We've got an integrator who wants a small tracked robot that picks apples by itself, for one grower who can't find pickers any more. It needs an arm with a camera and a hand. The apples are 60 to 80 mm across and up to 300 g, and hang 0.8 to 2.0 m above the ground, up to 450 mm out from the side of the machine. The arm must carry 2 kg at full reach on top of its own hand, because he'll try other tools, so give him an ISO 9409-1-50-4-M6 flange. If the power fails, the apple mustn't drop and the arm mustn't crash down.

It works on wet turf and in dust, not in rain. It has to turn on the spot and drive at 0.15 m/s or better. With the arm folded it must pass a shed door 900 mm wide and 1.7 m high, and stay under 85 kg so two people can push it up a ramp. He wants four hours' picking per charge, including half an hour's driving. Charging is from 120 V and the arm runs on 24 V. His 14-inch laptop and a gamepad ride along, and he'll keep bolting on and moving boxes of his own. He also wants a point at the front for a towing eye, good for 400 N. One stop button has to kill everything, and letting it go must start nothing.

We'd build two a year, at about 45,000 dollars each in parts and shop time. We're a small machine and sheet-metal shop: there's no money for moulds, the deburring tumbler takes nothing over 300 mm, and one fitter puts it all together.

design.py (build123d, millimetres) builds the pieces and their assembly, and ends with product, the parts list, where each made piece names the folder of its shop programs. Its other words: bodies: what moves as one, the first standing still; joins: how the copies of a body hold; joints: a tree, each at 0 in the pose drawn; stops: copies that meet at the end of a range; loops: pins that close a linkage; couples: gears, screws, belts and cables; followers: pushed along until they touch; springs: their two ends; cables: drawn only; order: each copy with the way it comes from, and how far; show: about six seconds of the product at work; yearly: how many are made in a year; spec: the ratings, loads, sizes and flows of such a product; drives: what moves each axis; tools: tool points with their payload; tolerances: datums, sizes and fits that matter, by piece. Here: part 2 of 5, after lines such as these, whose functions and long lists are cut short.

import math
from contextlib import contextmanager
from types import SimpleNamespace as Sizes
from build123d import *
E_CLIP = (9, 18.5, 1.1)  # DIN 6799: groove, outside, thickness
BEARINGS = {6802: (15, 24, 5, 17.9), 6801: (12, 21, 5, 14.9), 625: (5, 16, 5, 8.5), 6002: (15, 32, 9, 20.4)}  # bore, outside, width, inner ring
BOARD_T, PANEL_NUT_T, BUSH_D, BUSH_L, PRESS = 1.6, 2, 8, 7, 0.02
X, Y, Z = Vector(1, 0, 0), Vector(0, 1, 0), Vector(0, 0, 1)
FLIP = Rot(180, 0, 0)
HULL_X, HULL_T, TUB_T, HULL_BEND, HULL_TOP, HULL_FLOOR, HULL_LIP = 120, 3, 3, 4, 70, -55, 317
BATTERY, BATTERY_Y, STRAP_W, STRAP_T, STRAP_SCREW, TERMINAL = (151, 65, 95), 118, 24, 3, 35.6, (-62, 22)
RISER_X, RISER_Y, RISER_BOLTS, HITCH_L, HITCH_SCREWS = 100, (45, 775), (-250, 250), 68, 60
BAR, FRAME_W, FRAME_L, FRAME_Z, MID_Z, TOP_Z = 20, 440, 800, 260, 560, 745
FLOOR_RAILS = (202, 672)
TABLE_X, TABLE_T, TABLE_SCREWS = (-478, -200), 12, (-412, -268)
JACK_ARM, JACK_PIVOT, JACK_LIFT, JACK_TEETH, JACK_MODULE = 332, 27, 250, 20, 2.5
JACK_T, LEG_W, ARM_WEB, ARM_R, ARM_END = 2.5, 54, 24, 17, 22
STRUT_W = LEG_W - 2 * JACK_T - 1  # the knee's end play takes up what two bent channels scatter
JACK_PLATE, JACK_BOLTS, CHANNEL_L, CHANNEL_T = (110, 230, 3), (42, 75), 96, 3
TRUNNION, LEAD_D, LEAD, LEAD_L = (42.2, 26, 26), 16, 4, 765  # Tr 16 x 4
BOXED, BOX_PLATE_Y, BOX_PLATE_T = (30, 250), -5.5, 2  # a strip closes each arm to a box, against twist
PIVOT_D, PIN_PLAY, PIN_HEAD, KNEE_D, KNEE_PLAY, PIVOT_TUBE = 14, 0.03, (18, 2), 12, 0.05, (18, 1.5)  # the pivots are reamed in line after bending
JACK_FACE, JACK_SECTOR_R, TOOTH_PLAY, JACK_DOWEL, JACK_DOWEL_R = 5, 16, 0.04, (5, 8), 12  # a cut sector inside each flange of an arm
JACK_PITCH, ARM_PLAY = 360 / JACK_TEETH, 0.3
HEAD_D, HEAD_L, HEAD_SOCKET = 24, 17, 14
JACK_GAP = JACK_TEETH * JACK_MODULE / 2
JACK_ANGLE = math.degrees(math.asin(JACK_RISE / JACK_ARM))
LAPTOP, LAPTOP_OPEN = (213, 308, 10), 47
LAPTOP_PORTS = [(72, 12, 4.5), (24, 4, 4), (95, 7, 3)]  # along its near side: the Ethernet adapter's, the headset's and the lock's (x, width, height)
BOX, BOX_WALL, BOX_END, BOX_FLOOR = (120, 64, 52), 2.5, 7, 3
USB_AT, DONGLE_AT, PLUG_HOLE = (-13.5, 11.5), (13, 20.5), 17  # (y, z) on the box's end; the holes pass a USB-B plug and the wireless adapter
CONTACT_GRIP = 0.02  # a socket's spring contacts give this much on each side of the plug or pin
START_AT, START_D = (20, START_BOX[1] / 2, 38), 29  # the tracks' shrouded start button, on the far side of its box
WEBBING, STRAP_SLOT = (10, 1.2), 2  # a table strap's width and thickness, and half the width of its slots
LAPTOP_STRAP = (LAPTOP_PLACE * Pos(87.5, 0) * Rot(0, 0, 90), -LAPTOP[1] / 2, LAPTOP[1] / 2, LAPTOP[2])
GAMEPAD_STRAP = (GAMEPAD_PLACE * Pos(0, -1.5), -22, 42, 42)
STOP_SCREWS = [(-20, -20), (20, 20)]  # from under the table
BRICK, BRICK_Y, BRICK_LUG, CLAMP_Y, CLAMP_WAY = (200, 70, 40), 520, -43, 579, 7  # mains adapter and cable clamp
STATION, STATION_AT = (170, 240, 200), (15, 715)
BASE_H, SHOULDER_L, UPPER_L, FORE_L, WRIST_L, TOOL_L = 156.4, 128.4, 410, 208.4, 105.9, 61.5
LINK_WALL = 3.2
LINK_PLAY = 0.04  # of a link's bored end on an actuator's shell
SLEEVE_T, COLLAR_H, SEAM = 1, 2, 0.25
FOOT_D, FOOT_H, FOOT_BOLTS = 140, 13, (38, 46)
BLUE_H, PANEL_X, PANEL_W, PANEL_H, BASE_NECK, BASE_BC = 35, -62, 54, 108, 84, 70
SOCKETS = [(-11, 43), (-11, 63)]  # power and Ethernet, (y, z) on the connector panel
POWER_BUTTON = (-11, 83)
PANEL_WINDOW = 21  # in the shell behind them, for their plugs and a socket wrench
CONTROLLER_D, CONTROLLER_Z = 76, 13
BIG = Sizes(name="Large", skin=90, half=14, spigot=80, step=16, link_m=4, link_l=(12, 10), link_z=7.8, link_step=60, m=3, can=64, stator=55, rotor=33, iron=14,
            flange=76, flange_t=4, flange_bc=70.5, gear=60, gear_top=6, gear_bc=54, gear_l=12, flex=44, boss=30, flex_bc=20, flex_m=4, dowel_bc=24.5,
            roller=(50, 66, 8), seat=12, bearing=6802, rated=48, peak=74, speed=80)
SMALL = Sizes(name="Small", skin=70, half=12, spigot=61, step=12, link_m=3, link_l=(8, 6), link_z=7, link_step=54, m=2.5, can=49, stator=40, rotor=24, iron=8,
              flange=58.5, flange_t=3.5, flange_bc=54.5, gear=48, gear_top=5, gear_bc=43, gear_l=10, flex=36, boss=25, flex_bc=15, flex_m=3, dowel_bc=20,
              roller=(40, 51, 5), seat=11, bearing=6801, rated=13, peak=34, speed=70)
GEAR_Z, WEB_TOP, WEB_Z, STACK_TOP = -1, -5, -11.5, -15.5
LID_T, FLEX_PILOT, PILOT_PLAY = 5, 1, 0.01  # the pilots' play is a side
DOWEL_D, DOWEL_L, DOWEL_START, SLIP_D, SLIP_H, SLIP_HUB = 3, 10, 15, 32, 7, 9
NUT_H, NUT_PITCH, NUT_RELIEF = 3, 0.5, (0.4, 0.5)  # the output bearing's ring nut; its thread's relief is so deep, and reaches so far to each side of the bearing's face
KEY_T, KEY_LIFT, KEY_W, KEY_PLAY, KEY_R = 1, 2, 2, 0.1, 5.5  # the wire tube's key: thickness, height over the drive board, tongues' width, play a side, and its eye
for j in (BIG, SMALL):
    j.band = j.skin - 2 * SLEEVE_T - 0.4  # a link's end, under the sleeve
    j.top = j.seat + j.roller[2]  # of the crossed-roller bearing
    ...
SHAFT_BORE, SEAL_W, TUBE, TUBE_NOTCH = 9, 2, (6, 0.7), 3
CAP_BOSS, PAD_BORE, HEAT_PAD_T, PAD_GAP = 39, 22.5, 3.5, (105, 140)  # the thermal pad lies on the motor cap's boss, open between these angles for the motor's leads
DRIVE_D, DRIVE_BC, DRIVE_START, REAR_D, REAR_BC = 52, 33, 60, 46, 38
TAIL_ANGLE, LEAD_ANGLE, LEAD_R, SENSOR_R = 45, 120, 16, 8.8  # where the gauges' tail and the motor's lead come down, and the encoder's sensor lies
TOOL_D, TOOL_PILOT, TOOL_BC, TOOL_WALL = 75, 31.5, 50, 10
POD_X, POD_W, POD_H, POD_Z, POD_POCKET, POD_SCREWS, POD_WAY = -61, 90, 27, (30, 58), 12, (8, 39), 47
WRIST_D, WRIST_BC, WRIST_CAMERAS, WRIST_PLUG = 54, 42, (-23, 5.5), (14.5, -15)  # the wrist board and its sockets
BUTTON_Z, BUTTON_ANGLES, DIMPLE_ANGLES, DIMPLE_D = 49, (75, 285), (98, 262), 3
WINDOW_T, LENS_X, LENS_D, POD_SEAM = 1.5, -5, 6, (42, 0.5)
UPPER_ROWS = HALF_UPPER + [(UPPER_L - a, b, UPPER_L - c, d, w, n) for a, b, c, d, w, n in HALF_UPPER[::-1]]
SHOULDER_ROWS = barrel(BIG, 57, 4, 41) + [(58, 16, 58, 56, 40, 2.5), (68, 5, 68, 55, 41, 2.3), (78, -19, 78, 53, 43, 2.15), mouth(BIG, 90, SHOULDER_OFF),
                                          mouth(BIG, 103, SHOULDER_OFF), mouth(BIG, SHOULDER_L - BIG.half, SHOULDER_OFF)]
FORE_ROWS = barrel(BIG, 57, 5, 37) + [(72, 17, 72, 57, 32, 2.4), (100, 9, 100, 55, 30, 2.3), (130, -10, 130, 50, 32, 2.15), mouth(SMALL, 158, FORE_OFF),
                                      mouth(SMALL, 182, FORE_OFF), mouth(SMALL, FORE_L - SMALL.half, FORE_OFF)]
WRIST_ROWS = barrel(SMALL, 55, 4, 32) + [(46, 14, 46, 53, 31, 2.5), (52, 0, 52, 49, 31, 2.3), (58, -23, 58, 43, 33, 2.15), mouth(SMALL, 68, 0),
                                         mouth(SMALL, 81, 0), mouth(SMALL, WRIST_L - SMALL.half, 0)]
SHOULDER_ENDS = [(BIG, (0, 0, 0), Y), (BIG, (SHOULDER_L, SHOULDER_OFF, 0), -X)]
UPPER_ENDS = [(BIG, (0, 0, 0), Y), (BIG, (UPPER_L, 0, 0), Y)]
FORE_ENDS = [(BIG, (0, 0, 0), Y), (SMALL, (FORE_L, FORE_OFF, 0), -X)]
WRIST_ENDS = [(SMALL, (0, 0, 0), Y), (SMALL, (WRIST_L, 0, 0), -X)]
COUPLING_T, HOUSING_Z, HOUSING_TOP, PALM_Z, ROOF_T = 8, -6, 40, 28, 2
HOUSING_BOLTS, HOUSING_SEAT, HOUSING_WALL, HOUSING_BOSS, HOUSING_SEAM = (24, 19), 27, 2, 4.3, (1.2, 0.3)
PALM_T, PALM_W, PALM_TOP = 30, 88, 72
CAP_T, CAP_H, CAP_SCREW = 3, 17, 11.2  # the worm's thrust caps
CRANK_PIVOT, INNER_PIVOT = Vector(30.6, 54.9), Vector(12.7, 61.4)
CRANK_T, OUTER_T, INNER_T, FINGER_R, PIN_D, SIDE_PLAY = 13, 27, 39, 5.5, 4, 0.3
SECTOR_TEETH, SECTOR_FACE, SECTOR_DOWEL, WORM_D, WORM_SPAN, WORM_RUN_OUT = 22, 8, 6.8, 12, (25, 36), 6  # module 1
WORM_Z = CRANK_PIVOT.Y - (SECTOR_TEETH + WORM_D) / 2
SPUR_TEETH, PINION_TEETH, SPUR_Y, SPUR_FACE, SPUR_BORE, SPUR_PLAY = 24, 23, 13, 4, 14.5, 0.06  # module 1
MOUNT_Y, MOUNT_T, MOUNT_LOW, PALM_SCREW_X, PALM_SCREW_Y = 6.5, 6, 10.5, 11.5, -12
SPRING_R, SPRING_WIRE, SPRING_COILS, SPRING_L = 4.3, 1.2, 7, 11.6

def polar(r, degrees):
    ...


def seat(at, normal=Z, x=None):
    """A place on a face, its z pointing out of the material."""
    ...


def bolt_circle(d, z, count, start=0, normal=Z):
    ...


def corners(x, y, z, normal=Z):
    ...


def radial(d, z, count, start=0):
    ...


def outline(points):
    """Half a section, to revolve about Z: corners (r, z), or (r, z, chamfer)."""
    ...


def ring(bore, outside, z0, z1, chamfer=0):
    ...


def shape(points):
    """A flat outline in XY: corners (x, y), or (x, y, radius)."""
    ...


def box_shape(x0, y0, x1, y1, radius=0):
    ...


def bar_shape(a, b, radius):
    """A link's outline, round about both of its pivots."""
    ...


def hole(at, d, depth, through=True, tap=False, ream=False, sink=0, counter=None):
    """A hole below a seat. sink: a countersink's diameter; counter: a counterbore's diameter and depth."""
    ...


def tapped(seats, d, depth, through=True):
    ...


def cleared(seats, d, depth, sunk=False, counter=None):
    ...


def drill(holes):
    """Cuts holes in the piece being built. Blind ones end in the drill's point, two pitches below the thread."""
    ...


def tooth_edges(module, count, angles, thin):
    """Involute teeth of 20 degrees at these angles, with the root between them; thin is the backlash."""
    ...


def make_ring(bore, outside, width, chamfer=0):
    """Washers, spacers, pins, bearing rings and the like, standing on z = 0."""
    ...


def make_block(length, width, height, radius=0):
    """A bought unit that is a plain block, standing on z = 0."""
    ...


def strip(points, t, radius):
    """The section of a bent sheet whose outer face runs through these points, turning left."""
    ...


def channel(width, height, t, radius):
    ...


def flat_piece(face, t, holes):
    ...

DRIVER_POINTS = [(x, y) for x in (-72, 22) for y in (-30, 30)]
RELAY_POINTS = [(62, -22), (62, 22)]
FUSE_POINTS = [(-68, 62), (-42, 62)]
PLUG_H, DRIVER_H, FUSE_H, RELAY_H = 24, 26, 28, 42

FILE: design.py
def make_battery_strap():
    """A cross on top of the battery: its long arm hooks down over both ends, and two tie bolts draw the short one down."""
    end = BATTERY[0] / 2 + 2 * STRAP_T
    with BuildPart() as p:
        extrude(Plane.XZ * strip([(end, -15), (end, STRAP_T), (-end, STRAP_T), (-end, -15)], STRAP_T, STRAP_T), STRAP_W / 2, both=True)
        extrude(box_shape(-STRAP_W / 2, -STRAP_SCREW - 9, STRAP_W / 2, STRAP_SCREW + 9, 4), STRAP_T, dir=Z)
        drill(cleared([seat((0, s * STRAP_SCREW, STRAP_T)) for s in (-1, 1)], 6, STRAP_T))
    return p.part


def unit_holes(points):
    return tapped([seat((x, y, 0), -Z) for x, y in points], 4, 8, False)


def make_motor_controller():
    with BuildPart() as p:
        extrude(box_shape(-82, -39, 32, 39, 4), 14, dir=Z)
        extrude(Pos(0, 0, 14) * box_shape(-76, -34, 12, 34, 4), DRIVER_H - 14, dir=Z)
        extrude(Pos(0, 0, 14) * box_shape(17, -34, 29, 34), PLUG_H - 14, dir=Z)  # sealed plugs
        drill(unit_holes(DRIVER_POINTS))
    return p.part


def make_contactor():
    with BuildPart() as p:
        extrude(box_shape(42, -30, 82, 30, 3), RELAY_H, dir=Z)
        drill(unit_holes(RELAY_POINTS))
    return p.part


def make_fuse_holder():
    with BuildPart() as p:
        extrude(box_shape(-75, 51, -35, 73, 3), FUSE_H, dir=Z)
        drill(unit_holes(FUSE_POINTS))
    return p.part


def make_main_switch():
    with BuildPart() as p:
        revolve(outline([(0, -TUB_T - 30), (5.2, -TUB_T - 30, 1), (5.2, -10), (6, -10), (6, 0), (9, 0), (9, 3), (4, 3), (4, 10, 1), (0, 10)]), Axis.Z)
    return p.part


# ================================================================ jack
def make_jack_plate():
    w, length, t = JACK_PLATE
    return flat_piece(box_shape(-w / 2, -length / 2, w / 2, length / 2, 8), t, cleared(corners(*JACK_BOLTS, t), 6, t))


def channel_width(arm_width):
    return arm_width + 2 * (ARM_PLAY + CHANNEL_T)


def cheek_holes(arm_width):
    """They take the pivot pins, and so set the sectors' centre distance."""
    width = channel_width(arm_width)
    return [hole(seat((width / 2, s * JACK_GAP, JACK_PIVOT), X), PIVOT_D, width, ream=True) for s in (-1, 1)]


def jack_channel(arm_width):
    width, top = channel_width(arm_width), JACK_PIVOT + 16
    with BuildPart() as p:
        extrude(Plane.XZ * channel(width, top, CHANNEL_T, CHANNEL_T), CHANNEL_L / 2, both=True)
        extrude(Plane.YZ * shape([(-CHANNEL_L / 2, -1), (CHANNEL_L / 2, -1), (CHANNEL_L / 2, top, 12), (-CHANNEL_L / 2, top, 12)]), width, both=True, mode=Mode.INTERSECT)
        drill(cheek_holes(arm_width))
    return p.part


def make_jack_foot():
    return jack_channel(LEG_W)


def make_jack_saddle():
    return jack_channel(STRUT_W)


SECTOR_TURN = 180 - JACK_ANGLE - JACK_PITCH  # where an arm's dowels stand, from its own line


def jack_pivots(width):
    places = (((0, 0), PIVOT_D), (polar(JACK_DOWEL_R, SECTOR_TURN), JACK_DOWEL[0] - PRESS), ((JACK_ARM, 0), KNEE_D + KNEE_PLAY))
    return [hole(seat(Vector(at) + Z * width / 2), d, width, ream=True) for at, d in places]


def jack_arm(width):
    """A channel along x, open toward y."""
    with BuildPart() as p:
        extrude(Plane((ARM_END, -ARM_WEB, 0), -Z, X) * channel(width, ARM_WEB, JACK_T, 4), JACK_ARM - 2 * ARM_END, dir=X)
        for side in (-1, 1):
            extrude(Pos(0, 0, side * width / 2) * bar_shape((0, 0), (JACK_ARM, 0), ARM_R), JACK_T, dir=-side * Z)
        drill(jack_pivots(width))
    return p.part


JACK_ANGLES = [k * JACK_PITCH for k in range(-2, 3)]


def jack_sector_holes(bore=PIVOT_D):
    places = (((0, 0), bore), (polar(JACK_DOWEL_R, -JACK_PITCH / 4), JACK_DOWEL[0] - PRESS))
    return [hole(seat(Vector(at) + Z * JACK_FACE / 2), d, JACK_FACE, ream=True) for at, d in places]


def make_jack_sector():
    """Its dowel stands a quarter pitch off the middle tooth, so it meshes with its like, turned over.
    The arm's peak of 74 N m puts 1380 N on a pair of them: 1120 MPa on the hardened flanks, and 170 at the root."""
    teeth, r = tooth_edges(JACK_MODULE, JACK_TEETH, JACK_ANGLES, TOOTH_PLAY), JACK_SECTOR_R
    back = [Edge.make_line(teeth[-1] @ 1, Y * r), Edge.make_three_point_arc(Y * r, X * -r, Y * -r), Edge.make_line(Y * -r, teeth[0] @ 0)]
    with BuildPart() as p:
        extrude(Face(Wire(teeth + back)), JACK_FACE / 2, both=True)
        drill(jack_sector_holes())
    return p.part


def make_jack_leg():
    return jack_arm(LEG_W)


def make_jack_strut():
    return jack_arm(STRUT_W)


def box_strip(arm_width):
    half = arm_width / 2 - JACK_T - 0.1
    with BuildPart() as p:
        extrude(box_shape(BOXED[0], -half, BOXED[1], half), BOX_PLATE_T, dir=Z)
    return p.part


def make_leg_strip():
    return box_strip(LEG_W)


def make_strut_strip():
    return box_strip(STRUT_W)


def pin_groove(arm_width):
    """For the clip, from under the pin's head."""
    top = -channel_width(arm_width) - 0.3
    return top - E_CLIP[2] - 0.05, top


def pivot_pin(arm_width, stock=0):
    """Its shank is ground; stock is what the lathe leaves on it."""
    r, groove, (low, top), (head_d, head_h) = (PIVOT_D - PIN_PLAY) / 2 + stock, E_CLIP[0] / 2, pin_groove(arm_width), PIN_HEAD
    with BuildPart() as p:
        revolve(outline([(0, low - 3), (r, low - 3, 0.8), (r, low), (groove, low), (groove, top), (r, top), (r, 0), (head_d / 2, 0), (head_d / 2, head_h, 0.5), (0, head_h)]), Axis.Z)
    return p.part


def make_leg_pin():
    return pivot_pin(LEG_W)


def make_strut_pin():
    return pivot_pin(STRUT_W)


def tube_length(arm_width):
    return arm_width - 2 * (JACK_T + JACK_FACE) - 0.4


def pivot_tube(arm_width):
    """Lies round a pivot pin, and keeps an arm's two sectors on their dowels."""
    return make_ring(PIVOT_TUBE[0] - 2 * PIVOT_TUBE[1], PIVOT_TUBE[0], tube_length(arm_width))


def make_leg_tube():
    return pivot_tube(LEG_W)


def make_strut_tube():
    return pivot_tube(STRUT_W)


def trunnion_holes():
    return tapped([seat((s * TRUNNION[0] / 2, 0, 0), s * X) for s in (-1, 1)], 8, 15)


def trunnion_bore(d=LEAD_D + 0.2):
    return [hole(seat((0, 0, TRUNNION[2] / 2)), d, TRUNNION[2])]


def trunnion(bore):
    with BuildPart() as p:
        Box(*TRUNNION)
        drill(trunnion_bore(bore) + trunnion_holes())
    return p.part


def make_thrust_block():
    return trunnion(LEAD_D + 0.2)


def make_jack_nut():
    return trunnion(LEAD_D + 0.1)


def make_shoulder_screw():
    shoulder = LEG_W / 2 + ARM_PLAY - TRUNNION[0] / 2
    with BuildPart() as p:
        revolve(outline([(0, -10), (4, -10, 0.6), (4, 0), (KNEE_D / 2, 0), (KNEE_D / 2, shoulder), (9, shoulder), (9, shoulder + 4, 1), (0, shoulder + 4)]), Axis.Z)
        with BuildSketch(Plane.XY.offset(shoulder + 4)):
            RegularPolygon(2.5, 6, major_radius=False)
        extrude(amount=-3, mode=Mode.SUBTRACT)
    return p.part


def cross_pin_hole(d):
    return [hole(seat((d / 2, 0, -7), X), 5, d, ream=True)]


def make_lead_screw():
    # Runs along z from its head; the trapezoidal thread is drawn plain
    with BuildPart() as p:
        revolve(ring(0, LEAD_D, -13, LEAD_L - 13, 0.8), Axis.Z)
        drill(cross_pin_hole(LEAD_D))
    return p.part


def head_flats():
    """Takes a 19 mm socket."""
    return Pos(0, 0, -HEAD_L) * shape([tuple(polar(9.5 / math.cos(math.pi / 6), 60 * k))[:2] for k in range(6)])


def make_screw_head():
    bore = LEAD_D / 2 + 0.02
    with BuildPart() as p:
        revolve(outline([(0, -HEAD_L), (HEAD_D / 2, -HEAD_L), (HEAD_D / 2, 0, 0.5), (bore, 0, 0.5), (bore, -HEAD_SOCKET), (0, -HEAD_SOCKET)]), Axis.Z)
        extrude(head_flats(), HEAD_L, dir=-Z)
        drill(cross_pin_hole(HEAD_D))
    return p.part


# ================================================================ equipment
def make_laptop_base():
    depth, width, t = LAPTOP
    with BuildPart() as p:
        add(make_block(depth, width, t, 5))
        extrude(Pos(0, 0, t) * box_shape(-32, -138, 76, 138, 3), 1.2, dir=-Z, mode=Mode.SUBTRACT)
        keys = [box_shape(-11 + 17.4 * row, -135 + 18.1 * k, 3.6 + 17.4 * row, -119.5 + 18.1 * k) for row in range(5) for k in range(15)]
        keys += [box_shape(-29, -135 + 18.1 * k, -14, -119.5 + 18.1 * k) for k in (0, 1, 2, 3, 4, 11, 12, 13, 14)] + [box_shape(-29, -44.5, -14, 61.5)]
        extrude([Pos(0, 0, t - 1.2) * key for key in keys], 1.4, dir=Z)
        extrude(Pos(0, 0, t) * box_shape(-100, -42, -38, 62, 3), 0.6, dir=-Z, mode=Mode.SUBTRACT)  # touch pad
        with Locations((33, 0, t)):  # pointing stick
            Cylinder(3.5, 2)
        extrude(Pos(0, 0, t) * box_shape(depth / 2 - 12, -92, depth / 2 - 7, 92, 2), 4, dir=-Z, mode=Mode.SUBTRACT)  # the fan's vent
        for x, wide, high in LAPTOP_PORTS:
            extrude(Plane.XZ.offset(width / 2) * Pos(x, t / 2) * box_shape(-wide / 2, -high / 2, wide / 2, high / 2, 1.2), 9, dir=Y, mode=Mode.SUBTRACT)
        with Locations(*[(depth / 2 - 4, y, t) for y in (-115, 115)]):  # hinges
            Cylinder(4, 26, rotation=(90, 0, 0))
    return p.part


def make_laptop_screen():
    depth, width, _ = LAPTOP
    with BuildPart() as p:
        extrude(Pos(0, 0, -2.5) * box_shape(4, -width / 2, depth - 3, width / 2, 4), 5, dir=Z)
        extrude(Pos(0, 0, 2.5) * box_shape(20, 7 - width / 2, depth - 14, width / 2 - 7), 1, dir=-Z, mode=Mode.SUBTRACT)
    return p.part


def make_gamepad():
    """Its grips point along -x."""
    with BuildPart() as p:
        extrude(box_shape(-22, -60, 42, 60, 22), 42, dir=Z)
        fillet(p.edges().filter_by(lambda e: e.bounding_box().size.Z < 1), 11)
        for side in (-1, 1):
            rows = [(22, 38, 26, 10), (5, 45, 24, 16), (-22, 54, 20, 18.5), (-45, 60, 17, 16), (-56, 62, 15.5, 10), (-59, 62.5, 15, 4)]
            loft([Plane.YZ.offset(x) * Pos(side * y, z + 0.5) * Face(Wire.make_circle(r)) for x, y, z, r in rows])
        for x, y in ((18, 38), (-6, -20)):  # sticks
            add(Solid.revolve(outline([(0, 38), (4, 38), (4, 50), (9, 51), (9, 55, 1), (0, 55)]), 360, Axis.Z).moved(Pos(x, y)))
        with Locations(*[(18 + 10 * u, -36 + 10 * v, 41) for u, v in ((1, 0), (-1, 0), (0, 1), (0, -1))]):
            Cylinder(4.5, 7)
        with Locations((-4, 18, 42)):
            Box(20, 7, 5)
            Box(7, 20, 5)
    return p.part


def box_seats(z, normal):
    return corners((BOX[0] - BOX_END) / 2, 26, z, normal)


def box_foot_seats():
    """For two screws that come up through the table into the box's ends."""
    return [seat((s * (BOX[0] - BOX_END) / 2, 0, 0), -Z) for s in (-1, 1)]


TOGGLE_AT = seat((-BOX[0] / 2, 0, 24), -X)
SERIAL_PORT, USB_PORT, DONGLE_PORT = (seat((BOX[0] / 2, y, z), X) for y, z in ((8, 38), USB_AT, DONGLE_AT))


def control_box_holes():
    return (tapped(box_seats(0, -Z), 3, 8, False) + tapped(box_foot_seats(), 4, 11, False) + [hole(TOGGLE_AT, 6.2, BOX_END)]
            + [hole(SERIAL_PORT, BUSH_D, BOX_END)] + [hole(at, PLUG_HOLE, BOX_END) for at in (USB_PORT, DONGLE_PORT)])


def box_room():
    length, width, height = BOX
    return Pos(0, 0, height - 3) * box_shape(BOX_END - length / 2, BOX_WALL - width / 2, length / 2 - BOX_END, width / 2 - BOX_WALL, 6.5)


def make_control_box():
    length, width, height = BOX
    with BuildPart() as p:
        extrude(box_shape(-length / 2, -width / 2, length / 2, width / 2, 5), height, dir=Z)
        extrude(box_room(), height, dir=-Z, mode=Mode.SUBTRACT)
        drill(control_box_holes())
    return p.part


MEGA_POINTS = [(-40, -20), (40, 20)]


def box_floor_holes():
    return cleared(box_seats(0, -Z) + [seat((x, y, 0), -Z) for x, y in MEGA_POINTS], 3, BOX_FLOOR, sunk=True) + cleared(box_foot_seats(), 4, BOX_FLOOR)


def make_box_floor():
    return flat_piece(box_shape(-BOX[0] / 2, -BOX[1] / 2, BOX[0] / 2, BOX[1] / 2, 5), BOX_FLOOR, box_floor_holes())


def mega_holes():
    return tapped([seat((x, y, 0), -Z) for x, y in MEGA_POINTS], 3, 6.5)


def make_mega():
    """The microcontroller board on its carrier, with a socket strip along each side."""
    with BuildPart() as p:
        extrude(box_shape(-50.8, -26.7, 50.8, 26.7, 4), 6.5, dir=Z)
        for side in (-1, 1):
            extrude(Pos(0, side * 24, 6.5) * box_shape(-30, -1.5, 32, 1.5), 8.5, dir=Z)
            extrude(Pos(0, side * 24, 9) * box_shape(-18, -0.4, 30, 0.4), 6, dir=Z, mode=Mode.SUBTRACT)
        extrude(Pos(0, USB_AT[0], 6.5) * box_shape(35, -5.5, 50.8, 5.5), 10, dir=Z)  # USB-B socket
        extrude(Plane.YZ.offset(50.8) * Pos(USB_AT) * box_shape(-4, -3.6, 4, 3.6), 9, dir=-X, mode=Mode.SUBTRACT)
        drill(mega_holes())
    return p.part


def make_host_shield():
    with BuildPart() as p:
        extrude(Pos(0, 0, 15) * shape([(-24, -26.7, 2), (33, -26.7, 2), (33, 0), (50.8, 0), (50.8, 26.7, 4), (-24, 26.7, 2)]), BOARD_T, dir=Z)
        extrude([Pos(0, side * 24, 9.5) * box_shape(-18, -0.4 - CONTACT_GRIP, 30, 0.4 + CONTACT_GRIP) for side in (-1, 1)], 5.5, dir=Z)
        extrude(Pos(0, DONGLE_AT[0], 15 + BOARD_T) * box_shape(36, -7, 50.8, 7), 7.5, dir=Z)  # USB-A socket
        extrude(Plane.YZ.offset(50.8) * Pos(DONGLE_AT) * box_shape(-6, -2.25, 6, 2.25), 9, dir=-X, mode=Mode.SUBTRACT)
    return p.part


def make_usb_plug(shell, grip):
    """shell, grip: width and height of what goes into the socket, and of the body with its length."""
    with BuildPart() as p:
        extrude(box_shape(-shell[0] / 2, -shell[1] / 2 - CONTACT_GRIP, shell[0] / 2, shell[1] / 2 + CONTACT_GRIP), 9, dir=-Z)
        extrude(box_shape(-grip[0] / 2, -grip[1] / 2, grip[0] / 2, grip[1] / 2, 2), grip[2], dir=Z)
    return p.part


def make_toggle_switch():
    with BuildPart() as p:
        revolve(outline([(0, -BOX_END), (3, -BOX_END), (3, 4), (1.4, 4), (1.7, 15, 0.6), (0, 15)]), Axis.Z)
        extrude(Pos(0, 0, -BOX_END) * box_shape(-6.5, -4, 6.5, 4), 10, dir=-Z)
    return p.part


def make_panel_nut(d):
    with BuildPart() as p:
        with BuildSketch():
            RegularPolygon(d / 2 + 1.5, 6, major_radius=False)
            Circle(d / 2, mode=Mode.SUBTRACT)
        extrude(amount=PANEL_NUT_T)
    return p.part


def stop_holes():
    return tapped([seat((x, y, 0), -Z) for x, y in STOP_SCREWS], 5, 12, False)


def make_stop_box(length, width, height, base=True, lid=True):
    with BuildPart() as p:
        add(make_block(length, width, height, 7))
        if lid:
            chamfer(p.faces().sort_by(Axis.Z)[-1].edges(), 3)
            drill([hole(at, 7, 6) for at in corners(length / 2 - 9, width / 2 - 9, height)])
        if base:
            drill(stop_holes())
    return p.part


def make_stop_button():
    with BuildPart() as p:
        revolve(outline([(0, 0), (14, 0), (14, 16), (20, 18), (20, 26, 2.5), (0, 27.5)]), Axis.Z)
    return p.part


def make_start_button():
    r = START_D / 2
    with BuildPart() as p:
        revolve(outline([(0, 0), (r, 0), (r, 12, 1), (r - 3, 12), (r - 3, 9), (0, 9)]), Axis.Z)
    return p.part


def make_power_station():
    w, length, h = STATION
    with BuildPart() as p:
        extrude(Plane.XZ * shape([(x, z, 22) for x, z in ((-w / 2, 0), (w / 2, 0), (w / 2, h), (-w / 2, h))]), length / 2, both=True)
        for side in (-1, 1):
            extrude(Plane.XZ.offset(side * length / 2) * box_shape(14 - w / 2, 14, w / 2 - 14, h - 14, 12), 3, dir=side * Y, mode=Mode.SUBTRACT)
        extrude(Plane.YZ.offset(-w / 2) * box_shape(-20, 90, 70, 160, 5), 2, dir=X, mode=Mode.SUBTRACT)  # display and outlets
        for side in (-1, 1):  # vents
            extrude([Plane.XZ.offset(side * (length / 2 - 3)) * box_shape(x, 30, x + 3, h - 30) for x in range(0, w // 2 - 24, 6)], 3, dir=side * Y, mode=Mode.SUBTRACT)
    return p.part


def brick_seats(z):
    return [seat((s * RISER_X, BRICK_LUG, z)) for s in (-1, 1)]


def make_mains_adapter():
    with BuildPart() as p:
        add(make_block(*BRICK, 6))
        extrude(box_shape(-RISER_X - 8, BRICK_LUG - 7, RISER_X + 8, 5 - BRICK[1] / 2, 3), 3, dir=Z)
        drill(cleared(brick_seats(3), 5, 3))
    return p.part


def make_cable_clamp():
    with BuildPart() as p:
        add(make_block(14, 26, 11, 2))
        drill(cleared([seat((0, 0, 11))], 5, 11) + [hole(seat((7, s * CLAMP_WAY, 6), X), 5.2, 14) for s in (-1, 1)])
    return p.part


def strap_slots():
    """In the table, two for each strap."""
    (width, t), straps = WEBBING, (LAPTOP_STRAP, GAMEPAD_STRAP)
    half = width / 2 + 0.5
    return [at * bar_shape((x, -half), (x, half), STRAP_SLOT) for at, a, b, _ in straps for x in (a - t / 2, b + t / 2)]


def table_strap(a, b, high):
    """Webbing over what lies on the table, and back under the table through its slots."""
    width, t = WEBBING
    loop = lambda more: box_shape(a - more, -TABLE_T - more, b + more, high + more)
    with BuildPart() as p:
        extrude(Plane.XZ * (loop(t) - loop(0)), width / 2, both=True)
    return p.part


def make_laptop_strap():
    return table_strap(*LAPTOP_STRAP[1:])


def make_gamepad_strap():
    return table_strap(*GAMEPAD_STRAP[1:])


def make_station_strap():
    """Webbing round the power station and the two rails under it."""
    half, h = STATION[1] / 2, STATION[2]
    near, far = FLOOR_RAILS[1] - BAR / 2 - STATION_AT[1], FRAME_L - STATION_AT[1]
    loop = lambda t: shape([(-half - t, -t), (near - t / 4, -BAR - t), (far + t / 4, -BAR - t), (half + t, -t), (half + t, h + t), (-half - t, h + t)])
    with BuildPart() as p:
        extrude(Plane.YZ * (loop(1.2) - loop(0)), 12, both=True)
    return p.part


# ================================================================ actuators
def link_seats(j, d, side):
    """Three on each side; on the small joints they stand closer, so that drill and key pass the wrist link's other barrel"""
    return [at for k in (-1, 0, 1) for at in radial(d, side * j.link_z, 2, k * j.link_step)]


def cap_seats(j, z):
    return bolt_circle((j.can + j.stator) / 2, z, 3, 20, -Z)


def drive_seats(z):
    return bolt_circle(DRIVE_BC, z, 3, DRIVE_START, -Z)


def joint_dowels(d, z, normal=Z):
    """Ring gear, gauge support and output lid each pass their torque through three pins of their screws' size.
    Support and lid have dowels: each is screwed up on its pilot, and the holes are then reamed through both pieces, which stay a pair."""
    return bolt_circle(d, z, 3, DOWEL_START, normal)


def make_spring_pin(d):
    """Coiled, ISO 8750, as it sits in drilled holes. It gives to the hole pattern of a bought gear, and leaves no play.
    One of 3 shears at 2750 N; the large joint's peak, with no help from friction, puts 910 N on the ring gear's and 2010 N on the flexspline's."""
    return make_ring(0.6 * d, d + PRESS, DOWEL_L, 0.1 * d)


def motor_shell_holes(j):
    return (tapped(link_seats(j, j.spigot, -1), j.link_m, j.link_l[0] - 2, False) + tapped(cap_seats(j, j.can_end), 2.5, 6.5, False)
            + cleared(bolt_circle(j.flange_bc, -j.step, 6, 30, -Z), j.m, j.step - j.flange_t)
            + [hole(at, j.m - PRESS / 2, j.step - j.flange_t, ream=True) for at in joint_dowels(j.flange_bc, -j.flange_t)]
            + [hole(at, 2, j.step - j.flange_t) for at in bolt_circle(j.flange_bc, -j.step, 1, TAIL_ANGLE, -Z)])


def motor_shell(j):
    collar, stator, race = j.spigot / 2 + 2.5, j.stator / 2 + 0.02, (j.race - PRESS / 2) / 2
    with BuildPart() as p:
        revolve(outline([(j.flange / 2, -SEAM, 0.3), (collar, -SEAM, 0.3), (collar, -COLLAR_H), (j.spigot / 2, -COLLAR_H), (j.spigot / 2, -j.step, 0.5),
                         (j.can / 2, -j.step), (j.can / 2, j.can_end, 0.3), (stator, j.can_end, 0.3), (stator, STACK_TOP), (stator - 1.5, STACK_TOP), (stator - 1.5, WEB_Z),
                         (race, WEB_Z, 0.3), (race, WEB_Z + 5), (race - 1.5, WEB_Z + 5), (race - 1.5, WEB_TOP), (j.gear / 2, WEB_TOP),
                         (j.gear / 2, -j.flange_t), (j.flange / 2, -j.flange_t)]), Axis.Z)
        drill(motor_shell_holes(j))
    return p.part


def motor_cap_holes(j):
    return (cleared(cap_seats(j, j.cap_z), 2.5, j.can_end - j.cap_z) + tapped(drive_seats(j.cap_back), 2.5, j.can_end - j.cap_back)
            + [hole(at, 4, j.can_end - j.cap_back) for at in bolt_circle(2 * LEAD_R, j.cap_back, 1, LEAD_ANGLE, -Z)])


def motor_cap(j):
    pilot, race = j.stator / 2 - 0.01, (j.race - PRESS / 2) / 2
    with BuildPart() as p:
        revolve(outline([(race, j.can_end, 0.3), (pilot - 1.5, j.can_end), (pilot - 1.5, j.can_end + 1.5), (pilot, j.can_end + 1.5, 0.3), (pilot, j.can_end), (j.can / 2, j.can_end),
                         (j.can / 2, j.cap_z, 0.3), (CAP_BOSS / 2, j.cap_z), (CAP_BOSS / 2, j.cap_back, 0.3), (race - 1.5, j.cap_back), (race - 1.5, j.can_end - 5.1), (race, j.can_end - 5.1)]), Axis.Z)
        drill(motor_cap_holes(j))
    return p.part


def nose_flat(j):
    """Drives the wave generator, which retaining compound keeps in place."""
    return Pos(0, 0, GEAR_Z) * box_shape(j.nose / 2 - 0.4, -j.nose / 2, j.nose, j.nose / 2)


def rotor_shaft(j):
    bore, nose, journal, hub = SHAFT_BORE / 2, j.nose / 2 - 0.02, (j.journal + PRESS / 2) / 2, j.journal / 2 + 1.25
    with BuildPart() as p:
        revolve(outline([(bore, j.gear_top), (nose, j.gear_top, 0.3), (nose, GEAR_Z), (journal, GEAR_Z, 0.3), (journal, WEB_Z), (hub, WEB_Z, 0.3), (hub, j.can_end, 0.3), (journal, j.can_end),
                         (journal, j.shaft_end + 1.5, 0.3), (nose, j.shaft_end + 1.5), (nose, j.shaft_end, 0.3), (bore, j.shaft_end)]), Axis.Z)
        extrude(nose_flat(j), j.gear_top - GEAR_Z, dir=Z, mode=Mode.SUBTRACT)
    return p.part


def make_wave_generator(j):
    with BuildPart() as p:
        revolve(ring(j.nose, j.flex - 1.4, 0, j.gear_top - GEAR_Z, 0.3), Axis.Z)
        extrude(box_shape(j.nose / 2 - 0.38, -j.nose / 2, j.nose / 2 + 1, j.nose / 2), j.gear_top - GEAR_Z, dir=Z)
    return p.part


def make_stator(j):
    with BuildPart() as p:
        revolve(ring(j.rotor + 1, j.stator, *j.stack, 0.3), Axis.Z)
        revolve(ring(j.rotor + 3, j.stator - 5, j.stack[0] - 3, j.stack[1] + 3, 1), Axis.Z)  # winding heads
    return p.part

def make_rotor(j):
    with BuildPart() as p:
        revolve(ring(j.journal + 2.55, j.rotor, j.stack[0] - 0.5, j.stack[1] + 0.5), Axis.Z)
    return p.part


def support_holes(j):
    return (tapped(bolt_circle(j.flange_bc, -j.flange_t, 6, 30, -Z), j.m, j.flange_t) + tapped(bolt_circle(j.gear_bc, j.gear_top, 6, 0, -Z), j.m, j.seat - j.gear_top)
            + [hole(at, 2, j.flange_t) for at in bolt_circle(j.flange_bc, -j.flange_t, 1, TAIL_ANGLE, -Z)]
            + [hole(at, j.m, j.flange_t, ream=True) for at in joint_dowels(j.flange_bc, -j.flange_t, -Z)]
            + [hole(at, j.m, j.seat - j.gear_top) for at in joint_dowels(j.gear_bc, j.gear_top, -Z)])


def gauge_support(j):
    """Carries the ring gear and the output bearing; its thin wall twists under the strain gauges."""
    wall, neck, bore, rim = j.gear / 2 + PILOT_PLAY, (j.roller[0] + PRESS / 2) / 2, j.flex / 2 + 0.6, j.flange / 2 - PILOT_PLAY
    deep, past = NUT_RELIEF
    with BuildPart() as p:
        revolve(outline([(wall, -j.flange_t, 0.3), (rim, -j.flange_t, 0.3), (rim, -SEAM), (wall + 1, -SEAM), (wall + 1, j.seat - 3, 0.3), (j.split / 2 + 0.6, j.seat - 3),
                         (j.split / 2 + 0.6, j.seat), (neck, j.seat), (neck, j.top - past), (neck - deep, j.top - past), (neck - deep, j.top + past), (neck, j.top + past),
                         (neck, j.top + NUT_H, 0.3), (bore, j.top + NUT_H), (bore, j.gear_top), (wall, j.gear_top)]), Axis.Z)
        drill(support_holes(j))
    return p.part


def nut_thread(j, male):
    start, end = (j.top + NUT_H, j.top + NUT_RELIEF[1]) if male else (0, NUT_H - 0.1)
    return [{"male": male, "d": j.roller[0], "pitch": NUT_PITCH, "from": [0, 0, start], "to": [0, 0, end]}]


def ring_nut_holes(j):
    """For a pin spanner."""
    return [hole(at, 1.5, NUT_H - 0.1) for at in bolt_circle((j.roller[0] + j.split) / 2 + 1, NUT_H - 0.1, 4)]


def ring_nut(j, bore):
    """Clamps the output bearing's inner ring, whatever that ring's width; its face is relieved over the outer one. It is set with thread-locker."""
    land, top = j.split / 2 + 0.1, NUT_H - 0.1
    with BuildPart() as p:
        revolve(outline([(bore / 2, 0), (land, 0), (land + 1, 0.5), (land + 1, top), (bore / 2, top)]), Axis.Z)
        drill(ring_nut_holes(j))
    return p.part


def make_ring_gear(j):
    with BuildPart() as p:
        revolve(ring(j.flex + 0.2, j.gear, GEAR_Z, j.gear_top, 0.3), Axis.Z)
        drill(cleared(bolt_circle(j.gear_bc, GEAR_Z, 6, 0, -Z), j.m, j.gear_top - GEAR_Z) + [hole(at, j.m, j.gear_top - GEAR_Z) for at in joint_dowels(j.gear_bc, j.gear_top)])
    return p.part


def dowel_seats(j, z):
    return bolt_circle(j.dowel_bc, z, 3)


def flexspline_holes(j):
    face, depth = j.lid_z + FLEX_PILOT, 5 + FLEX_PILOT
    return tapped(bolt_circle(j.flex_bc, face, 6, 30), j.flex_m, depth) + [hole(at, DOWEL_D, depth) for at in dowel_seats(j, face)]


def make_flexspline(j):
    """Its boss is centred in the lid's recess; three spring pins carry the torque that the six screws' friction doesn't."""
    r, top, face = j.flex / 2, j.lid_z - 1, j.lid_z + FLEX_PILOT
    with BuildPart() as p:
        revolve(outline([(r - 0.6, GEAR_Z), (r, GEAR_Z), (r, top), (j.boss / 2, top), (j.boss / 2, face, 0.3), (4.5, face), (4.5, j.lid_z - 5),
                         (j.boss / 2, j.lid_z - 5), (j.boss / 2, top - 0.6), (r - 0.6, top - 0.6)]), Axis.Z)
        drill(flexspline_holes(j))
    return p.part


def output_ring_holes(j):
    return (tapped(link_seats(j, j.spigot, 1), j.link_m, (j.spigot - j.gear) / 2 - 2) + tapped(bolt_circle(j.lid_bc, j.rim_z, 6, 30), j.m, 7.3, False)
            + [hole(at, j.m - PRESS / 2, 8, False, ream=True) for at in joint_dowels(j.lid_bc, j.rim_z)])


def output_ring(j):
    collar, race, ledge, room, relief = j.spigot / 2 + 2.5, (j.roller[1] - PRESS / 2) / 2, j.split / 2 + 1.6, j.gear / 2 + 2.5, (j.flange_bc + j.m) / 2 + 0.3
    with BuildPart() as p:
        revolve(outline([(room, 1.8), (relief, 1.8), (relief, SEAM), (collar, SEAM, 0.3), (collar, COLLAR_H), (j.spigot / 2, COLLAR_H), (j.spigot / 2, j.rim_z, 0.5), (race, j.rim_z, 0.3),
                         (race, j.seat), (ledge, j.seat), (ledge, j.seat - 1.8), (room, j.seat - 1.8)]), Axis.Z)
        drill(output_ring_holes(j))
    return p.part


def encoder_seat(j, z):
    return seat((0, -j.flex / 2 - 2.2, z))


def rear_seats(z):
    return bolt_circle(REAR_BC, z, 2, 0)


def output_lid_holes(j):
    return (cleared(bolt_circle(j.lid_bc, j.lid_z, 6, 30), j.m, 3) + cleared(bolt_circle(j.flex_bc, j.lid_top, 6, 30), j.flex_m, LID_T, sunk=True)
            + tapped(rear_seats(j.lid_top), 2.5, LID_T) + [hole(encoder_seat(j, j.lid_top), 4, LID_T)]
            + [hole(at, DOWEL_D, LID_T) for at in dowel_seats(j, j.lid_top)] + [hole(at, j.m, 3, ream=True) for at in joint_dowels(j.lid_bc, j.lid_z)])


def output_lid(j):
    """Closes the output shell, and the flexspline hangs from its middle. Its rim seats on the output ring; its skirt is faced to the measured bearing, to nip the outer ring by 0.02."""
    skirt, pilot, rim, crown = j.split / 2 + 1.6, j.roller[1] / 2 - PRESS / 4 - PILOT_PLAY, j.spigot / 2 - 0.2, j.lid_bc / 2 - j.m
    way_through, recess, floor = TUBE[0] / 2 + 0.25, j.boss / 2 + PILOT_PLAY, j.lid_z + FLEX_PILOT
    with BuildPart() as p:
        revolve(outline([(way_through, floor), (recess, floor), (recess, j.lid_z), (skirt, j.lid_z), (skirt, j.top), (pilot, j.top, 0.3), (pilot, j.rim_z), (rim, j.rim_z), (rim, j.lid_z, 0.3),
                         (crown, j.lid_z), (crown, j.lid_top, 0.5), (way_through, j.lid_top)]), Axis.Z)
        drill(output_lid_holes(j))
    return p.part


def tube_notch(j):
    """Across the tube's end, for the key's tongues."""
    return Pos(0, 0, j.tube_end + TUBE_NOTCH) * box_shape(-TUBE[0], -KEY_W / 2 - KEY_PLAY, TUBE[0], KEY_W / 2 + KEY_PLAY)


def wire_tube(j):
    with BuildPart() as p:
        revolve(ring(TUBE[0] - 2 * TUBE[1], TUBE[0], j.tube_end, j.lid_top + 4), Axis.Z)
        extrude(tube_notch(j), TUBE_NOTCH, dir=-Z, mode=Mode.SUBTRACT)
    return p.part


def make_tube_key():
    """A torque arm under one of the drive board's screws. Two tongues reach through the wire tube's wall and hold it against seal and brushes;
    the tube floats in the eye, so that the slip ring takes no run-out."""
    with BuildPart() as p:
        with BuildSketch():
            Circle(KEY_R)
            add(bar_shape((0, 0), (DRIVE_BC / 2, 0), 3))
            Circle(TUBE[0] / 2 + 2 * KEY_PLAY, mode=Mode.SUBTRACT)
            add([Rot(0, 0, a) * box_shape(TUBE[0] / 2 - TUBE[1] - KEY_PLAY, -KEY_W / 2, TUBE[0] / 2 + 1, KEY_W / 2) for a in (0, 180)])
        extrude(amount=KEY_T)
        drill([hole(seat((DRIVE_BC / 2, 0, KEY_T)), 2.7, KEY_T)])
    return p.part


def make_thermal_pad():
    """Gap filler of 6 W/m K, squeezed by a seventh. It takes the driver's 4 W from the board's ground copper to the motor cap, at about 9 K/W in all."""
    start, end = PAD_GAP
    with BuildPart() as p:
        with BuildSketch():
            Circle(CAP_BOSS / 2)
            Circle(PAD_BORE / 2, mode=Mode.SUBTRACT)
            add(shape([(0, 0), tuple(polar(CAP_BOSS, start))[:2], tuple(polar(CAP_BOSS, end))[:2]]), mode=Mode.SUBTRACT)
            add([bar_shape(at.position, at.position * 2, 2.7) for at in drive_seats(0)], mode=Mode.SUBTRACT)
        extrude(amount=HEAT_PAD_T)
    return p.part


def make_slip_ring(rotor):
    """A pancake: the housing carries the brushes and is soldered under the rear board; of the disc with the tracks only the hub is drawn."""
    with BuildPart() as p:
        if rotor:
            revolve(outline([(TUBE[0] / 2 + 0.02, 0.3), (SLIP_HUB / 2, 0.3), (SLIP_HUB / 2, SLIP_H - 1.6), (0, SLIP_H - 1.6), (0, 4), (TUBE[0] / 2 + 0.02, 4)]), Axis.Z)
        else:
            revolve(ring(0, SLIP_D, 0, SLIP_H), Axis.Z)
            extrude(bar_shape((-REAR_BC / 2, 0), (REAR_BC / 2, 0), 3), SLIP_H, dir=Z)
            drill([hole(seat((0, 0, 0), -Z), SLIP_HUB + 0.1, SLIP_H - 1.5)] + cleared(rear_seats(SLIP_H), 2.5, SLIP_H))
    return p.part


def make_round_board(d, bolt_d, count, start):
    with BuildPart() as p:
        revolve(ring(0, d, 0, BOARD_T), Axis.Z)
        drill([hole(at, 2.7, BOARD_T) for at in bolt_circle(bolt_d, BOARD_T, count, start)])
    return p.part


def make_drive_board():
    with BuildPart() as p:
        add(make_round_board(DRIVE_D, DRIVE_BC, 3, DRIVE_START))
        drill([hole(seat((0, 0, BOARD_T)), TUBE[0] + 0.4, BOARD_T)])
    return p.part


def make_rear_board():
    return make_round_board(REAR_D, REAR_BC, 2, 0)


def make_wrist_board():
    return make_round_board(WRIST_D, WRIST_BC, 2, 45)


def make_controller_board():
    return make_round_board(CONTROLLER_D, BASE_BC - 2, 4, 0)


def sleeve(j):
    """A split band that springs over a joint and hides its screws."""
    with BuildPart() as p:
        revolve(ring(j.skin - 2 * SLEEVE_T, j.skin, SEAM - j.half, j.half - SEAM), Axis.Z)
        with Locations((j.skin / 2, 0, 0)):
            Box(6, 0.5, 2 * j.half, mode=Mode.SUBTRACT)
    return p.part


def make_large_motor_shell():
    return motor_shell(BIG)


def make_small_motor_shell():
    return motor_shell(SMALL)


def make_large_motor_cap():
    return motor_cap(BIG)


def make_small_motor_cap():
    return motor_cap(SMALL)


def make_large_rotor_shaft():
    return rotor_shaft(BIG)


def make_small_rotor_shaft():
    return rotor_shaft(SMALL)


def make_large_gauge_support():
    return gauge_support(BIG)


def make_small_gauge_support():
    return gauge_support(SMALL)


def make_large_ring_nut():
    return ring_nut(BIG, BIG.roller[0])


def make_small_ring_nut():
    return ring_nut(SMALL, SMALL.roller[0])


def make_large_output_ring():
    return output_ring(BIG)


def make_small_output_ring():
    return output_ring(SMALL)


def make_large_output_lid():
    return output_lid(BIG)


def make_small_output_lid():
    return output_lid(SMALL)


def make_large_wire_tube():
    return wire_tube(BIG)


def make_small_wire_tube():
    return wire_tube(SMALL)


def make_large_sleeve():
    return sleeve(BIG)


def make_small_sleeve():
    return sleeve(SMALL)


# ================================================================ links
def smoothed(rows):
    """Cuts the corners between rows."""
    return [rows[0], *[tuple(a + (b - a) * f for a, b in zip(p, q)) for p, q in zip(rows, rows[1:]) for f in (0.25, 0.75)], rows[-1]]


def inset(rows, wall):
    """The rows of the room inside a skin."""
    out = []
    for k, row in enumerate(rows):
        a, b, ends = rows[max(k - 1, 0)], rows[min(k + 1, len(rows) - 1)], []
        for i, side in ((0, 1), (2, -1)):
            run = Vector(b[i] - a[i], b[i + 1] - a[i + 1]) if 0 < k < len(rows) - 1 else Vector(row[3] - row[1], row[0] - row[2])
            run = run.normalized() * side * wall
            ends += [row[i] - run.Y, row[i + 1] + run.X]
        out.append((*ends, row[4] - wall, row[5]))
    return out


def oval(x0, y0, x1, y1, half, fullness):
    """An upright section from (x0, y0) to (x1, y1); a fullness of 2 is an ellipse."""
    mid, reach, up = Vector(x0 + x1, y0 + y1) / 2, Vector(x0 - x1, y0 - y1) / 2, Z * half
    turns = [polar(1, 22.5 * k) for k in range(17)]
    points = [mid + (reach * t.X + up * t.Y) / (abs(t.X) ** fullness + abs(t.Y) ** fullness) ** (1 / fullness) for t in turns]
    ways = [way * math.pi / 8 for way in (up, -reach, -up, reach, up)]
    return Wire([Edge.make_spline(points[4 * k:4 * k + 5], ways[k:k + 2], parameters=list(range(5)), scale=False) for k in range(4)])


def flow(rows, wall=0):
    rows = smoothed(rows)
    return Solid.make_loft([oval(*row) for row in (inset(rows, wall) if wall else rows)])


def band_holes(j, side=1):
    return cleared(link_seats(j, j.band - 0.6, side), j.link_m, (j.band - j.spigot) / 2 + 0.4, sunk=True)


def end_seat(at, way):
    """A link's end, with z into the link."""
    return seat(at, way, Z)


def link_holes(ends):
    return [hole(end_seat(at, way) * h.at, h.d, h.depth, sink=h.sink) for j, at, way in ends for h in band_holes(j)]


def link(rows, ends):
    """A cored casting. At each end a band is bored for an actuator's shell, milled outside for the sleeve, and drilled."""
    with BuildPart() as p:
        add(flow(rows))
        add(flow(rows, LINK_WALL), mode=Mode.SUBTRACT)
        for j, at, way in ends:
            bore = (j.spigot + LINK_PLAY) / 2
            band = outline([(bore, COLLAR_H), (j.band / 2, COLLAR_H), (j.band / 2, j.half + 2), (bore, j.half + 2)])
            add(Solid.revolve(Rot(0, 0, 30) * band, 360, Axis.Z).moved(end_seat(at, way)))
        drill(link_holes(ends))
    return p.part


def make_shoulder_link():
    return link(SHOULDER_ROWS, SHOULDER_ENDS)


def make_upper_arm():
    return link(UPPER_ROWS, UPPER_ENDS)


def make_forearm():
    return link(FORE_ROWS, FORE_ENDS)


def make_wrist_link():
    return link(WRIST_ROWS, WRIST_ENDS)


# ================================================================ arm base and tool interface
def arm_foot_holes():
    return cleared(corners(*FOOT_BOLTS, 0), 6, FOOT_H, counter=(11, 6)) + cleared(bolt_circle(BASE_BC, -FOOT_H, 4, 45, -Z), 5, FOOT_H, sunk=True)


def make_arm_foot():
    with BuildPart() as p:
        revolve(outline([(0, -FOOT_H), (FOOT_D / 2, -FOOT_H, 0.5), (FOOT_D / 2, 0, 2), (29.95, 0), (29.95, 3, 0.5), (0, 3)]), Axis.Z)
        drill(arm_foot_holes())
    return p.part


def panel_screw_seats(x):
    return [seat((x, 0, z), -X) for z in (PANEL_H - 7,)]


def base_shell_holes():
    top = [hole(Pos(0, 0, BASE_H) * h.at, h.d, h.depth, sink=h.sink) for h in band_holes(BIG, -1)]
    return (top + tapped(bolt_circle(BASE_BC, 0, 4, 45, -Z), 5, 10) + tapped(bolt_circle(BASE_BC - 2, 0, 4, 0, -Z), 2.5, 10)
            + tapped(panel_screw_seats(-BIG.skin / 2), 4, 5.5))


def panel_window():
    return Plane.YZ.offset(-30) * bar_shape(SOCKETS[0], POWER_BUTTON, PANEL_WINDOW / 2)


def make_base_shell():
    r, bore, top = BIG.skin / 2, BIG.spigot / 2 + 0.05, BASE_H - COLLAR_H
    with BuildPart() as p:
        revolve(outline([(30, 0, 0.5), (BASE_NECK / 2, 0, 0.5), (BASE_NECK / 2, BLUE_H), (r, BLUE_H), (r, BASE_H - BIG.half), (BIG.band / 2, BASE_H - BIG.half),
                         (BIG.band / 2, top), (bore, top, 0.5), (bore, 10), (30, 10)]), Axis.Z)
        extrude(panel_window(), BIG.skin / 2, dir=-X, mode=Mode.SUBTRACT)
        drill(base_shell_holes())
    return p.part


def panel_seat(y, z):
    return seat((PANEL_X, y, z), -X)


def make_connector_box():
    """The blue ring round the base, with the connector panel on its back."""
    r, w = BIG.skin / 2, PANEL_W / 2
    with BuildPart() as p:
        revolve(ring(0, BIG.skin, 0, BLUE_H), Axis.Z)
        extrude(Plane.YZ.offset(PANEL_X) * box_shape(-w, 0, w, PANEL_H, 4), 32, dir=X)
        chamfer(p.faces().sort_by(Axis.X)[0].edges(), 1)
        extrude(Plane.YZ.offset(PANEL_X + 3) * box_shape(3 - w, 8, w - 3, PANEL_H - 14, 2), 28, dir=X, mode=Mode.SUBTRACT)
        revolve(outline([(0, 0), (BASE_NECK / 2 + 0.2, 0), (BASE_NECK / 2 + 0.2, BLUE_H), (r + 0.1, BLUE_H), (r + 0.1, PANEL_H), (0, PANEL_H)]), Axis.Z, mode=Mode.SUBTRACT)
        drill([hole(panel_seat(*at), 12.1, 3) for at in SOCKETS + [POWER_BUTTON]] + cleared(panel_screw_seats(PANEL_X), 4, 18, counter=(7.6, 5)))
        for z, size in ((40, (7, 14)), (60, (6, 15)), (80, (7, 14))):
            extrude(Plane.YZ.offset(PANEL_X) * Pos(13, z) * box_shape(-size[0] / 2, -size[1] / 2, size[0] / 2, size[1] / 2, 1), 1.5, dir=X, mode=Mode.SUBTRACT)
    return p.part


def make_panel_part(proud):
    """A socket with its plug, or a button, with an M12 x 1 bush."""
    with BuildPart() as p:
        revolve(outline([(0, -10), (6, -10, 0.5), (6, 0), (7.5, 0), (7.5, proud, 0.8), (0, proud)]), Axis.Z)
    return p.part


def tool_radius(z):
    return SMALL.skin / 2 + (TOOL_D - SMALL.skin) / 2 * max(z - 24, 0) / (TOOL_L - 24)


def pod_seats(x):
    return [seat((x, side * POD_SCREWS[0], POD_SCREWS[1]), -X) for side in (-1, 1)]


def button_seats():
    return [radial(2 * tool_radius(BUTTON_Z), BUTTON_Z - 3, 1, a)[0] for a in BUTTON_ANGLES]


def dimple_seats():
    return [radial(2 * tool_radius(BUTTON_Z), BUTTON_Z - 2, 1, a)[0] for a in DIMPLE_ANGLES]


def wrist_board_seats(z):
    return bolt_circle(WRIST_BC, z, 2, 135, -Z)


def tool_interface_holes():
    return (band_holes(SMALL) + tapped(bolt_circle(TOOL_BC, TOOL_L, 4), 6, TOOL_WALL) + [hole(at, 6, TOOL_WALL, ream=True) for at in bolt_circle(TOOL_BC, TOOL_L, 1, 45)]
            + tapped(pod_seats(-36), 3, 7.5) + [hole(seat((-37, 0, POD_WAY), -X), BUSH_D, 7.5)] + [hole(at, 9, 7.5) for at in button_seats()]
            + [hole(at, DIMPLE_D, 1.5, False) for at in dimple_seats()] + tapped(wrist_board_seats(TOOL_L - TOOL_WALL), 2.5, TOOL_WALL))


def make_tool_interface():
    bore = SMALL.spigot / 2 + 0.05
    with BuildPart() as p:
        revolve(outline([(bore, COLLAR_H, 0.5), (SMALL.band / 2, COLLAR_H), (SMALL.band / 2, SMALL.half), (SMALL.skin / 2, SMALL.half), (SMALL.skin / 2, 24),
                         (TOOL_D / 2, TOOL_L, 0.5), (TOOL_PILOT / 2, TOOL_L, 0.5), (TOOL_PILOT / 2, TOOL_L - TOOL_WALL), (bore, TOOL_L - TOOL_WALL)]), Axis.Z)
        drill(tool_interface_holes())
    return p.part


def pod_face(inset_by, z):
    return Pos(POD_X, 0, z) * bar_shape((0, (POD_H - POD_W) / 2), (0, (POD_W - POD_H) / 2), POD_H / 2 - inset_by)


def make_camera_pod():
    back, front = POD_Z
    with BuildPart() as p:
        extrude(pod_face(0, back), front - back, dir=Z)
        fillet(p.faces().sort_by(Axis.Z)[0].edges(), 7)
        fillet(p.faces().sort_by(Axis.Z)[-1].edges(), 1.5)
        extrude(pod_face(-1, POD_SEAM[0]) - pod_face(POD_SEAM[1], POD_SEAM[0]), POD_SEAM[1], dir=Z, mode=Mode.SUBTRACT)  # the seam round its head
        loft([Plane.YZ.offset(x) * box_shape(-w, back + 2, w, front - 2, 7) for x, w in ((-30, 16), (-39, 20), (-48, 31), (-56, 41))])  # the neck
        revolve(outline([(0, 24), (tool_radius(24), 24), (tool_radius(TOOL_L), TOOL_L), (0, TOOL_L)]), Axis.Z, mode=Mode.SUBTRACT)
        extrude(pod_face(4.5, front), POD_POCKET, dir=-Z, mode=Mode.SUBTRACT)
        extrude(pod_face(2.5, front), 1.6, dir=-Z, mode=Mode.SUBTRACT)
        drill(cleared(pod_seats(POD_X - POD_H / 2), 3, 43, counter=(6, 28)) + [hole(seat((-34, 0, POD_WAY), X), 6, 22)])
    return p.part


def make_camera_window():
    with BuildPart() as p:
        extrude(Pos(-POD_X, 0) * pod_face(2.7, 0), WINDOW_T, dir=Z)
        drill([hole(seat((LENS_X, 0, WINDOW_T)), LENS_D, WINDOW_T)])
    return p.part


def make_depth_camera():
    with BuildPart() as p:
        extrude(box_shape(-5, -35, 5, 35, 1), 5, dir=Z)
        with Locations(*[(0, y, 5) for y in (-27, -10, 27)]):  # two imagers and the projector
            Cylinder(3.5, 4)
    return p.part


# ================================================================ gripper; the flat pieces are drawn with x outward and y along the tool
def coupling_holes():
    return (cleared(bolt_circle(TOOL_BC, COUPLING_T, 4), 6, COUPLING_T, sunk=True) + [hole(at, 6 - PRESS, COUPLING_T, ream=True) for at in bolt_circle(TOOL_BC, COUPLING_T, 1, 45)]
            + tapped(corners(*HOUSING_BOLTS, COUPLING_T), 5, COUPLING_T) + tapped(bolt_circle(DRIVE_BC, COUPLING_T, 3, 15), 2.5, 4.5, False))


def make_gripper_coupling():
    with BuildPart() as p:
        revolve(outline([(8, -3), (TOOL_PILOT / 2 - 0.03, -3, 0.5), (TOOL_PILOT / 2 - 0.03, 0), (TOOL_D / 2, 0, 0.5), (TOOL_D / 2, COUPLING_T, 0.3), (8, COUPLING_T)]), Axis.Z)
        drill(coupling_holes())
    return p.part


def palm_seats(z, ys=(MOUNT_Y + MOUNT_T / 2, PALM_SCREW_Y)):
    return [seat((side * PALM_SCREW_X, y, z), -Z) for y in ys for side in (-1, 1)]


def gripper_housing_holes():
    return (cleared(corners(*HOUSING_BOLTS, HOUSING_TOP), 5, HOUSING_TOP - HOUSING_Z, counter=(9.5, HOUSING_TOP - HOUSING_SEAT))
            + cleared([at * FLIP for at in palm_seats(PALM_Z)], 3, ROOF_T))


def palm_slot():
    return Pos(0, 0, PALM_Z) * box_shape(-PALM_T / 2 - 0.1, -TOOL_D / 2 - 6, PALM_T / 2 + 0.1, TOOL_D / 2 + 6)


def motor_room():
    """All of the inside but a thin wall, and a boss for each bolt."""
    r = TOOL_D / 2 - HOUSING_WALL
    with BuildSketch() as room:
        Circle(r)
        add([bar_shape(at.position, at.position * 2, HOUSING_BOSS) for at in corners(*HOUSING_BOLTS, 0)], mode=Mode.SUBTRACT)
        offset(amount=-HOUSING_BOSS)
        offset(amount=HOUSING_BOSS)  # the cutter's corners
    return Pos(0, 0, PALM_Z - ROOF_T) * room.face()


def housing_seam(side):
    return Plane.XZ.offset(side * (HOUSING_SEAM[1] - TOOL_D / 2)) * box_shape(-HOUSING_SEAM[0] / 2, HOUSING_Z - 2, HOUSING_SEAM[0] / 2, PALM_Z + 2)


def gear_window():
    return Pos(0, 0, PALM_Z - ROOF_T - 0.3) * box_shape(-11, SPUR_Y - 1.2, 11, SPUR_Y + SPUR_FACE + 1.2, 2.7)


def housing_blank():
    r = TOOL_D / 2
    return Solid.revolve(outline([(0, HOUSING_Z), (r, HOUSING_Z, 0.3), (r, HOUSING_TOP - 11), (r - 11, HOUSING_TOP), (0, HOUSING_TOP)]), 360, Axis.Z)


def make_gripper_housing():
    with BuildPart() as p:
        add(housing_blank())
        for floor, direction in ((palm_slot(), Z), (motor_room(), -Z), (gear_window(), Z), (housing_seam(1), Y), (housing_seam(-1), -Y)):
            extrude(floor, HOUSING_TOP, dir=direction, mode=Mode.SUBTRACT)
        drill(gripper_housing_holes())
    return p.part


def spring_leg(side, degrees):
    return Vector(side * INNER_PIVOT.X, INNER_PIVOT.Y) + polar(SPRING_R, degrees)


def palm_holes():
    t = PALM_T / 2
    pivots = [hole(seat((s * CRANK_PIVOT.X, CRANK_PIVOT.Y, t)), PIN_D - 0.02, PALM_T, ream=True) for s in (-1, 1)]
    pivots += [hole(seat((s * INNER_PIVOT.X, INNER_PIVOT.Y, t)), PIN_D + 0.05, PALM_T, ream=True) for s in (-1, 1)]
    springs = [hole(seat((s * INNER_PIVOT.X, INNER_PIVOT.Y, s * t), s * Z), PIN_D + 0.05, SPRING_L, counter=(2 * SPRING_R + 2, SPRING_L)) for s in (-1, 1)]
    legs = [hole(seat(spring_leg(s, -90) + Z * s * (t - SPRING_L), s * Z), SPRING_WIRE + 0.2, 3.5, False) for s in (-1, 1)]
    bore = [hole(seat((PALM_W / 2, WORM_Z, 0), X), BEARINGS[625][1] - PRESS / 2, PALM_W, ream=True)]
    bore += tapped([seat((s * PALM_W / 2, WORM_Z, z), s * X) for s in (-1, 1) for z in (-CAP_SCREW, CAP_SCREW)], 3, 6.5, False)
    feet = [seat((at.position.Y, PALM_Z, at.position.X), -Y) for at in palm_seats(0)]
    return pivots + springs + legs + bore + tapped(feet, 3, 7.5, False)


def palm_shape():
    half = [(PALM_W / 2, PALM_Z, 0), (PALM_W / 2, 56, 10), (35, 63.5, 8), (20, 66, 8), (15, PALM_TOP, 3)]
    return shape(half + [(-x, y, r) for x, y, r in half[::-1]])


def crank_slot(side):
    return Plane.XZ.offset(-47.5) * box_shape(side * 38 - 19.2, -CRANK_T / 2 - SIDE_PLAY, side * 38 + 19.2, CRANK_T / 2 + SIDE_PLAY, 4.5)


def sector_slot(side):
    return Plane.XZ.offset(-42) * box_shape(side * CRANK_PIVOT.X - 11.6, -SECTOR_FACE / 2 - 0.8, side * CRANK_PIVOT.X + 11.6, SECTOR_FACE / 2 + 0.8, 3.3)
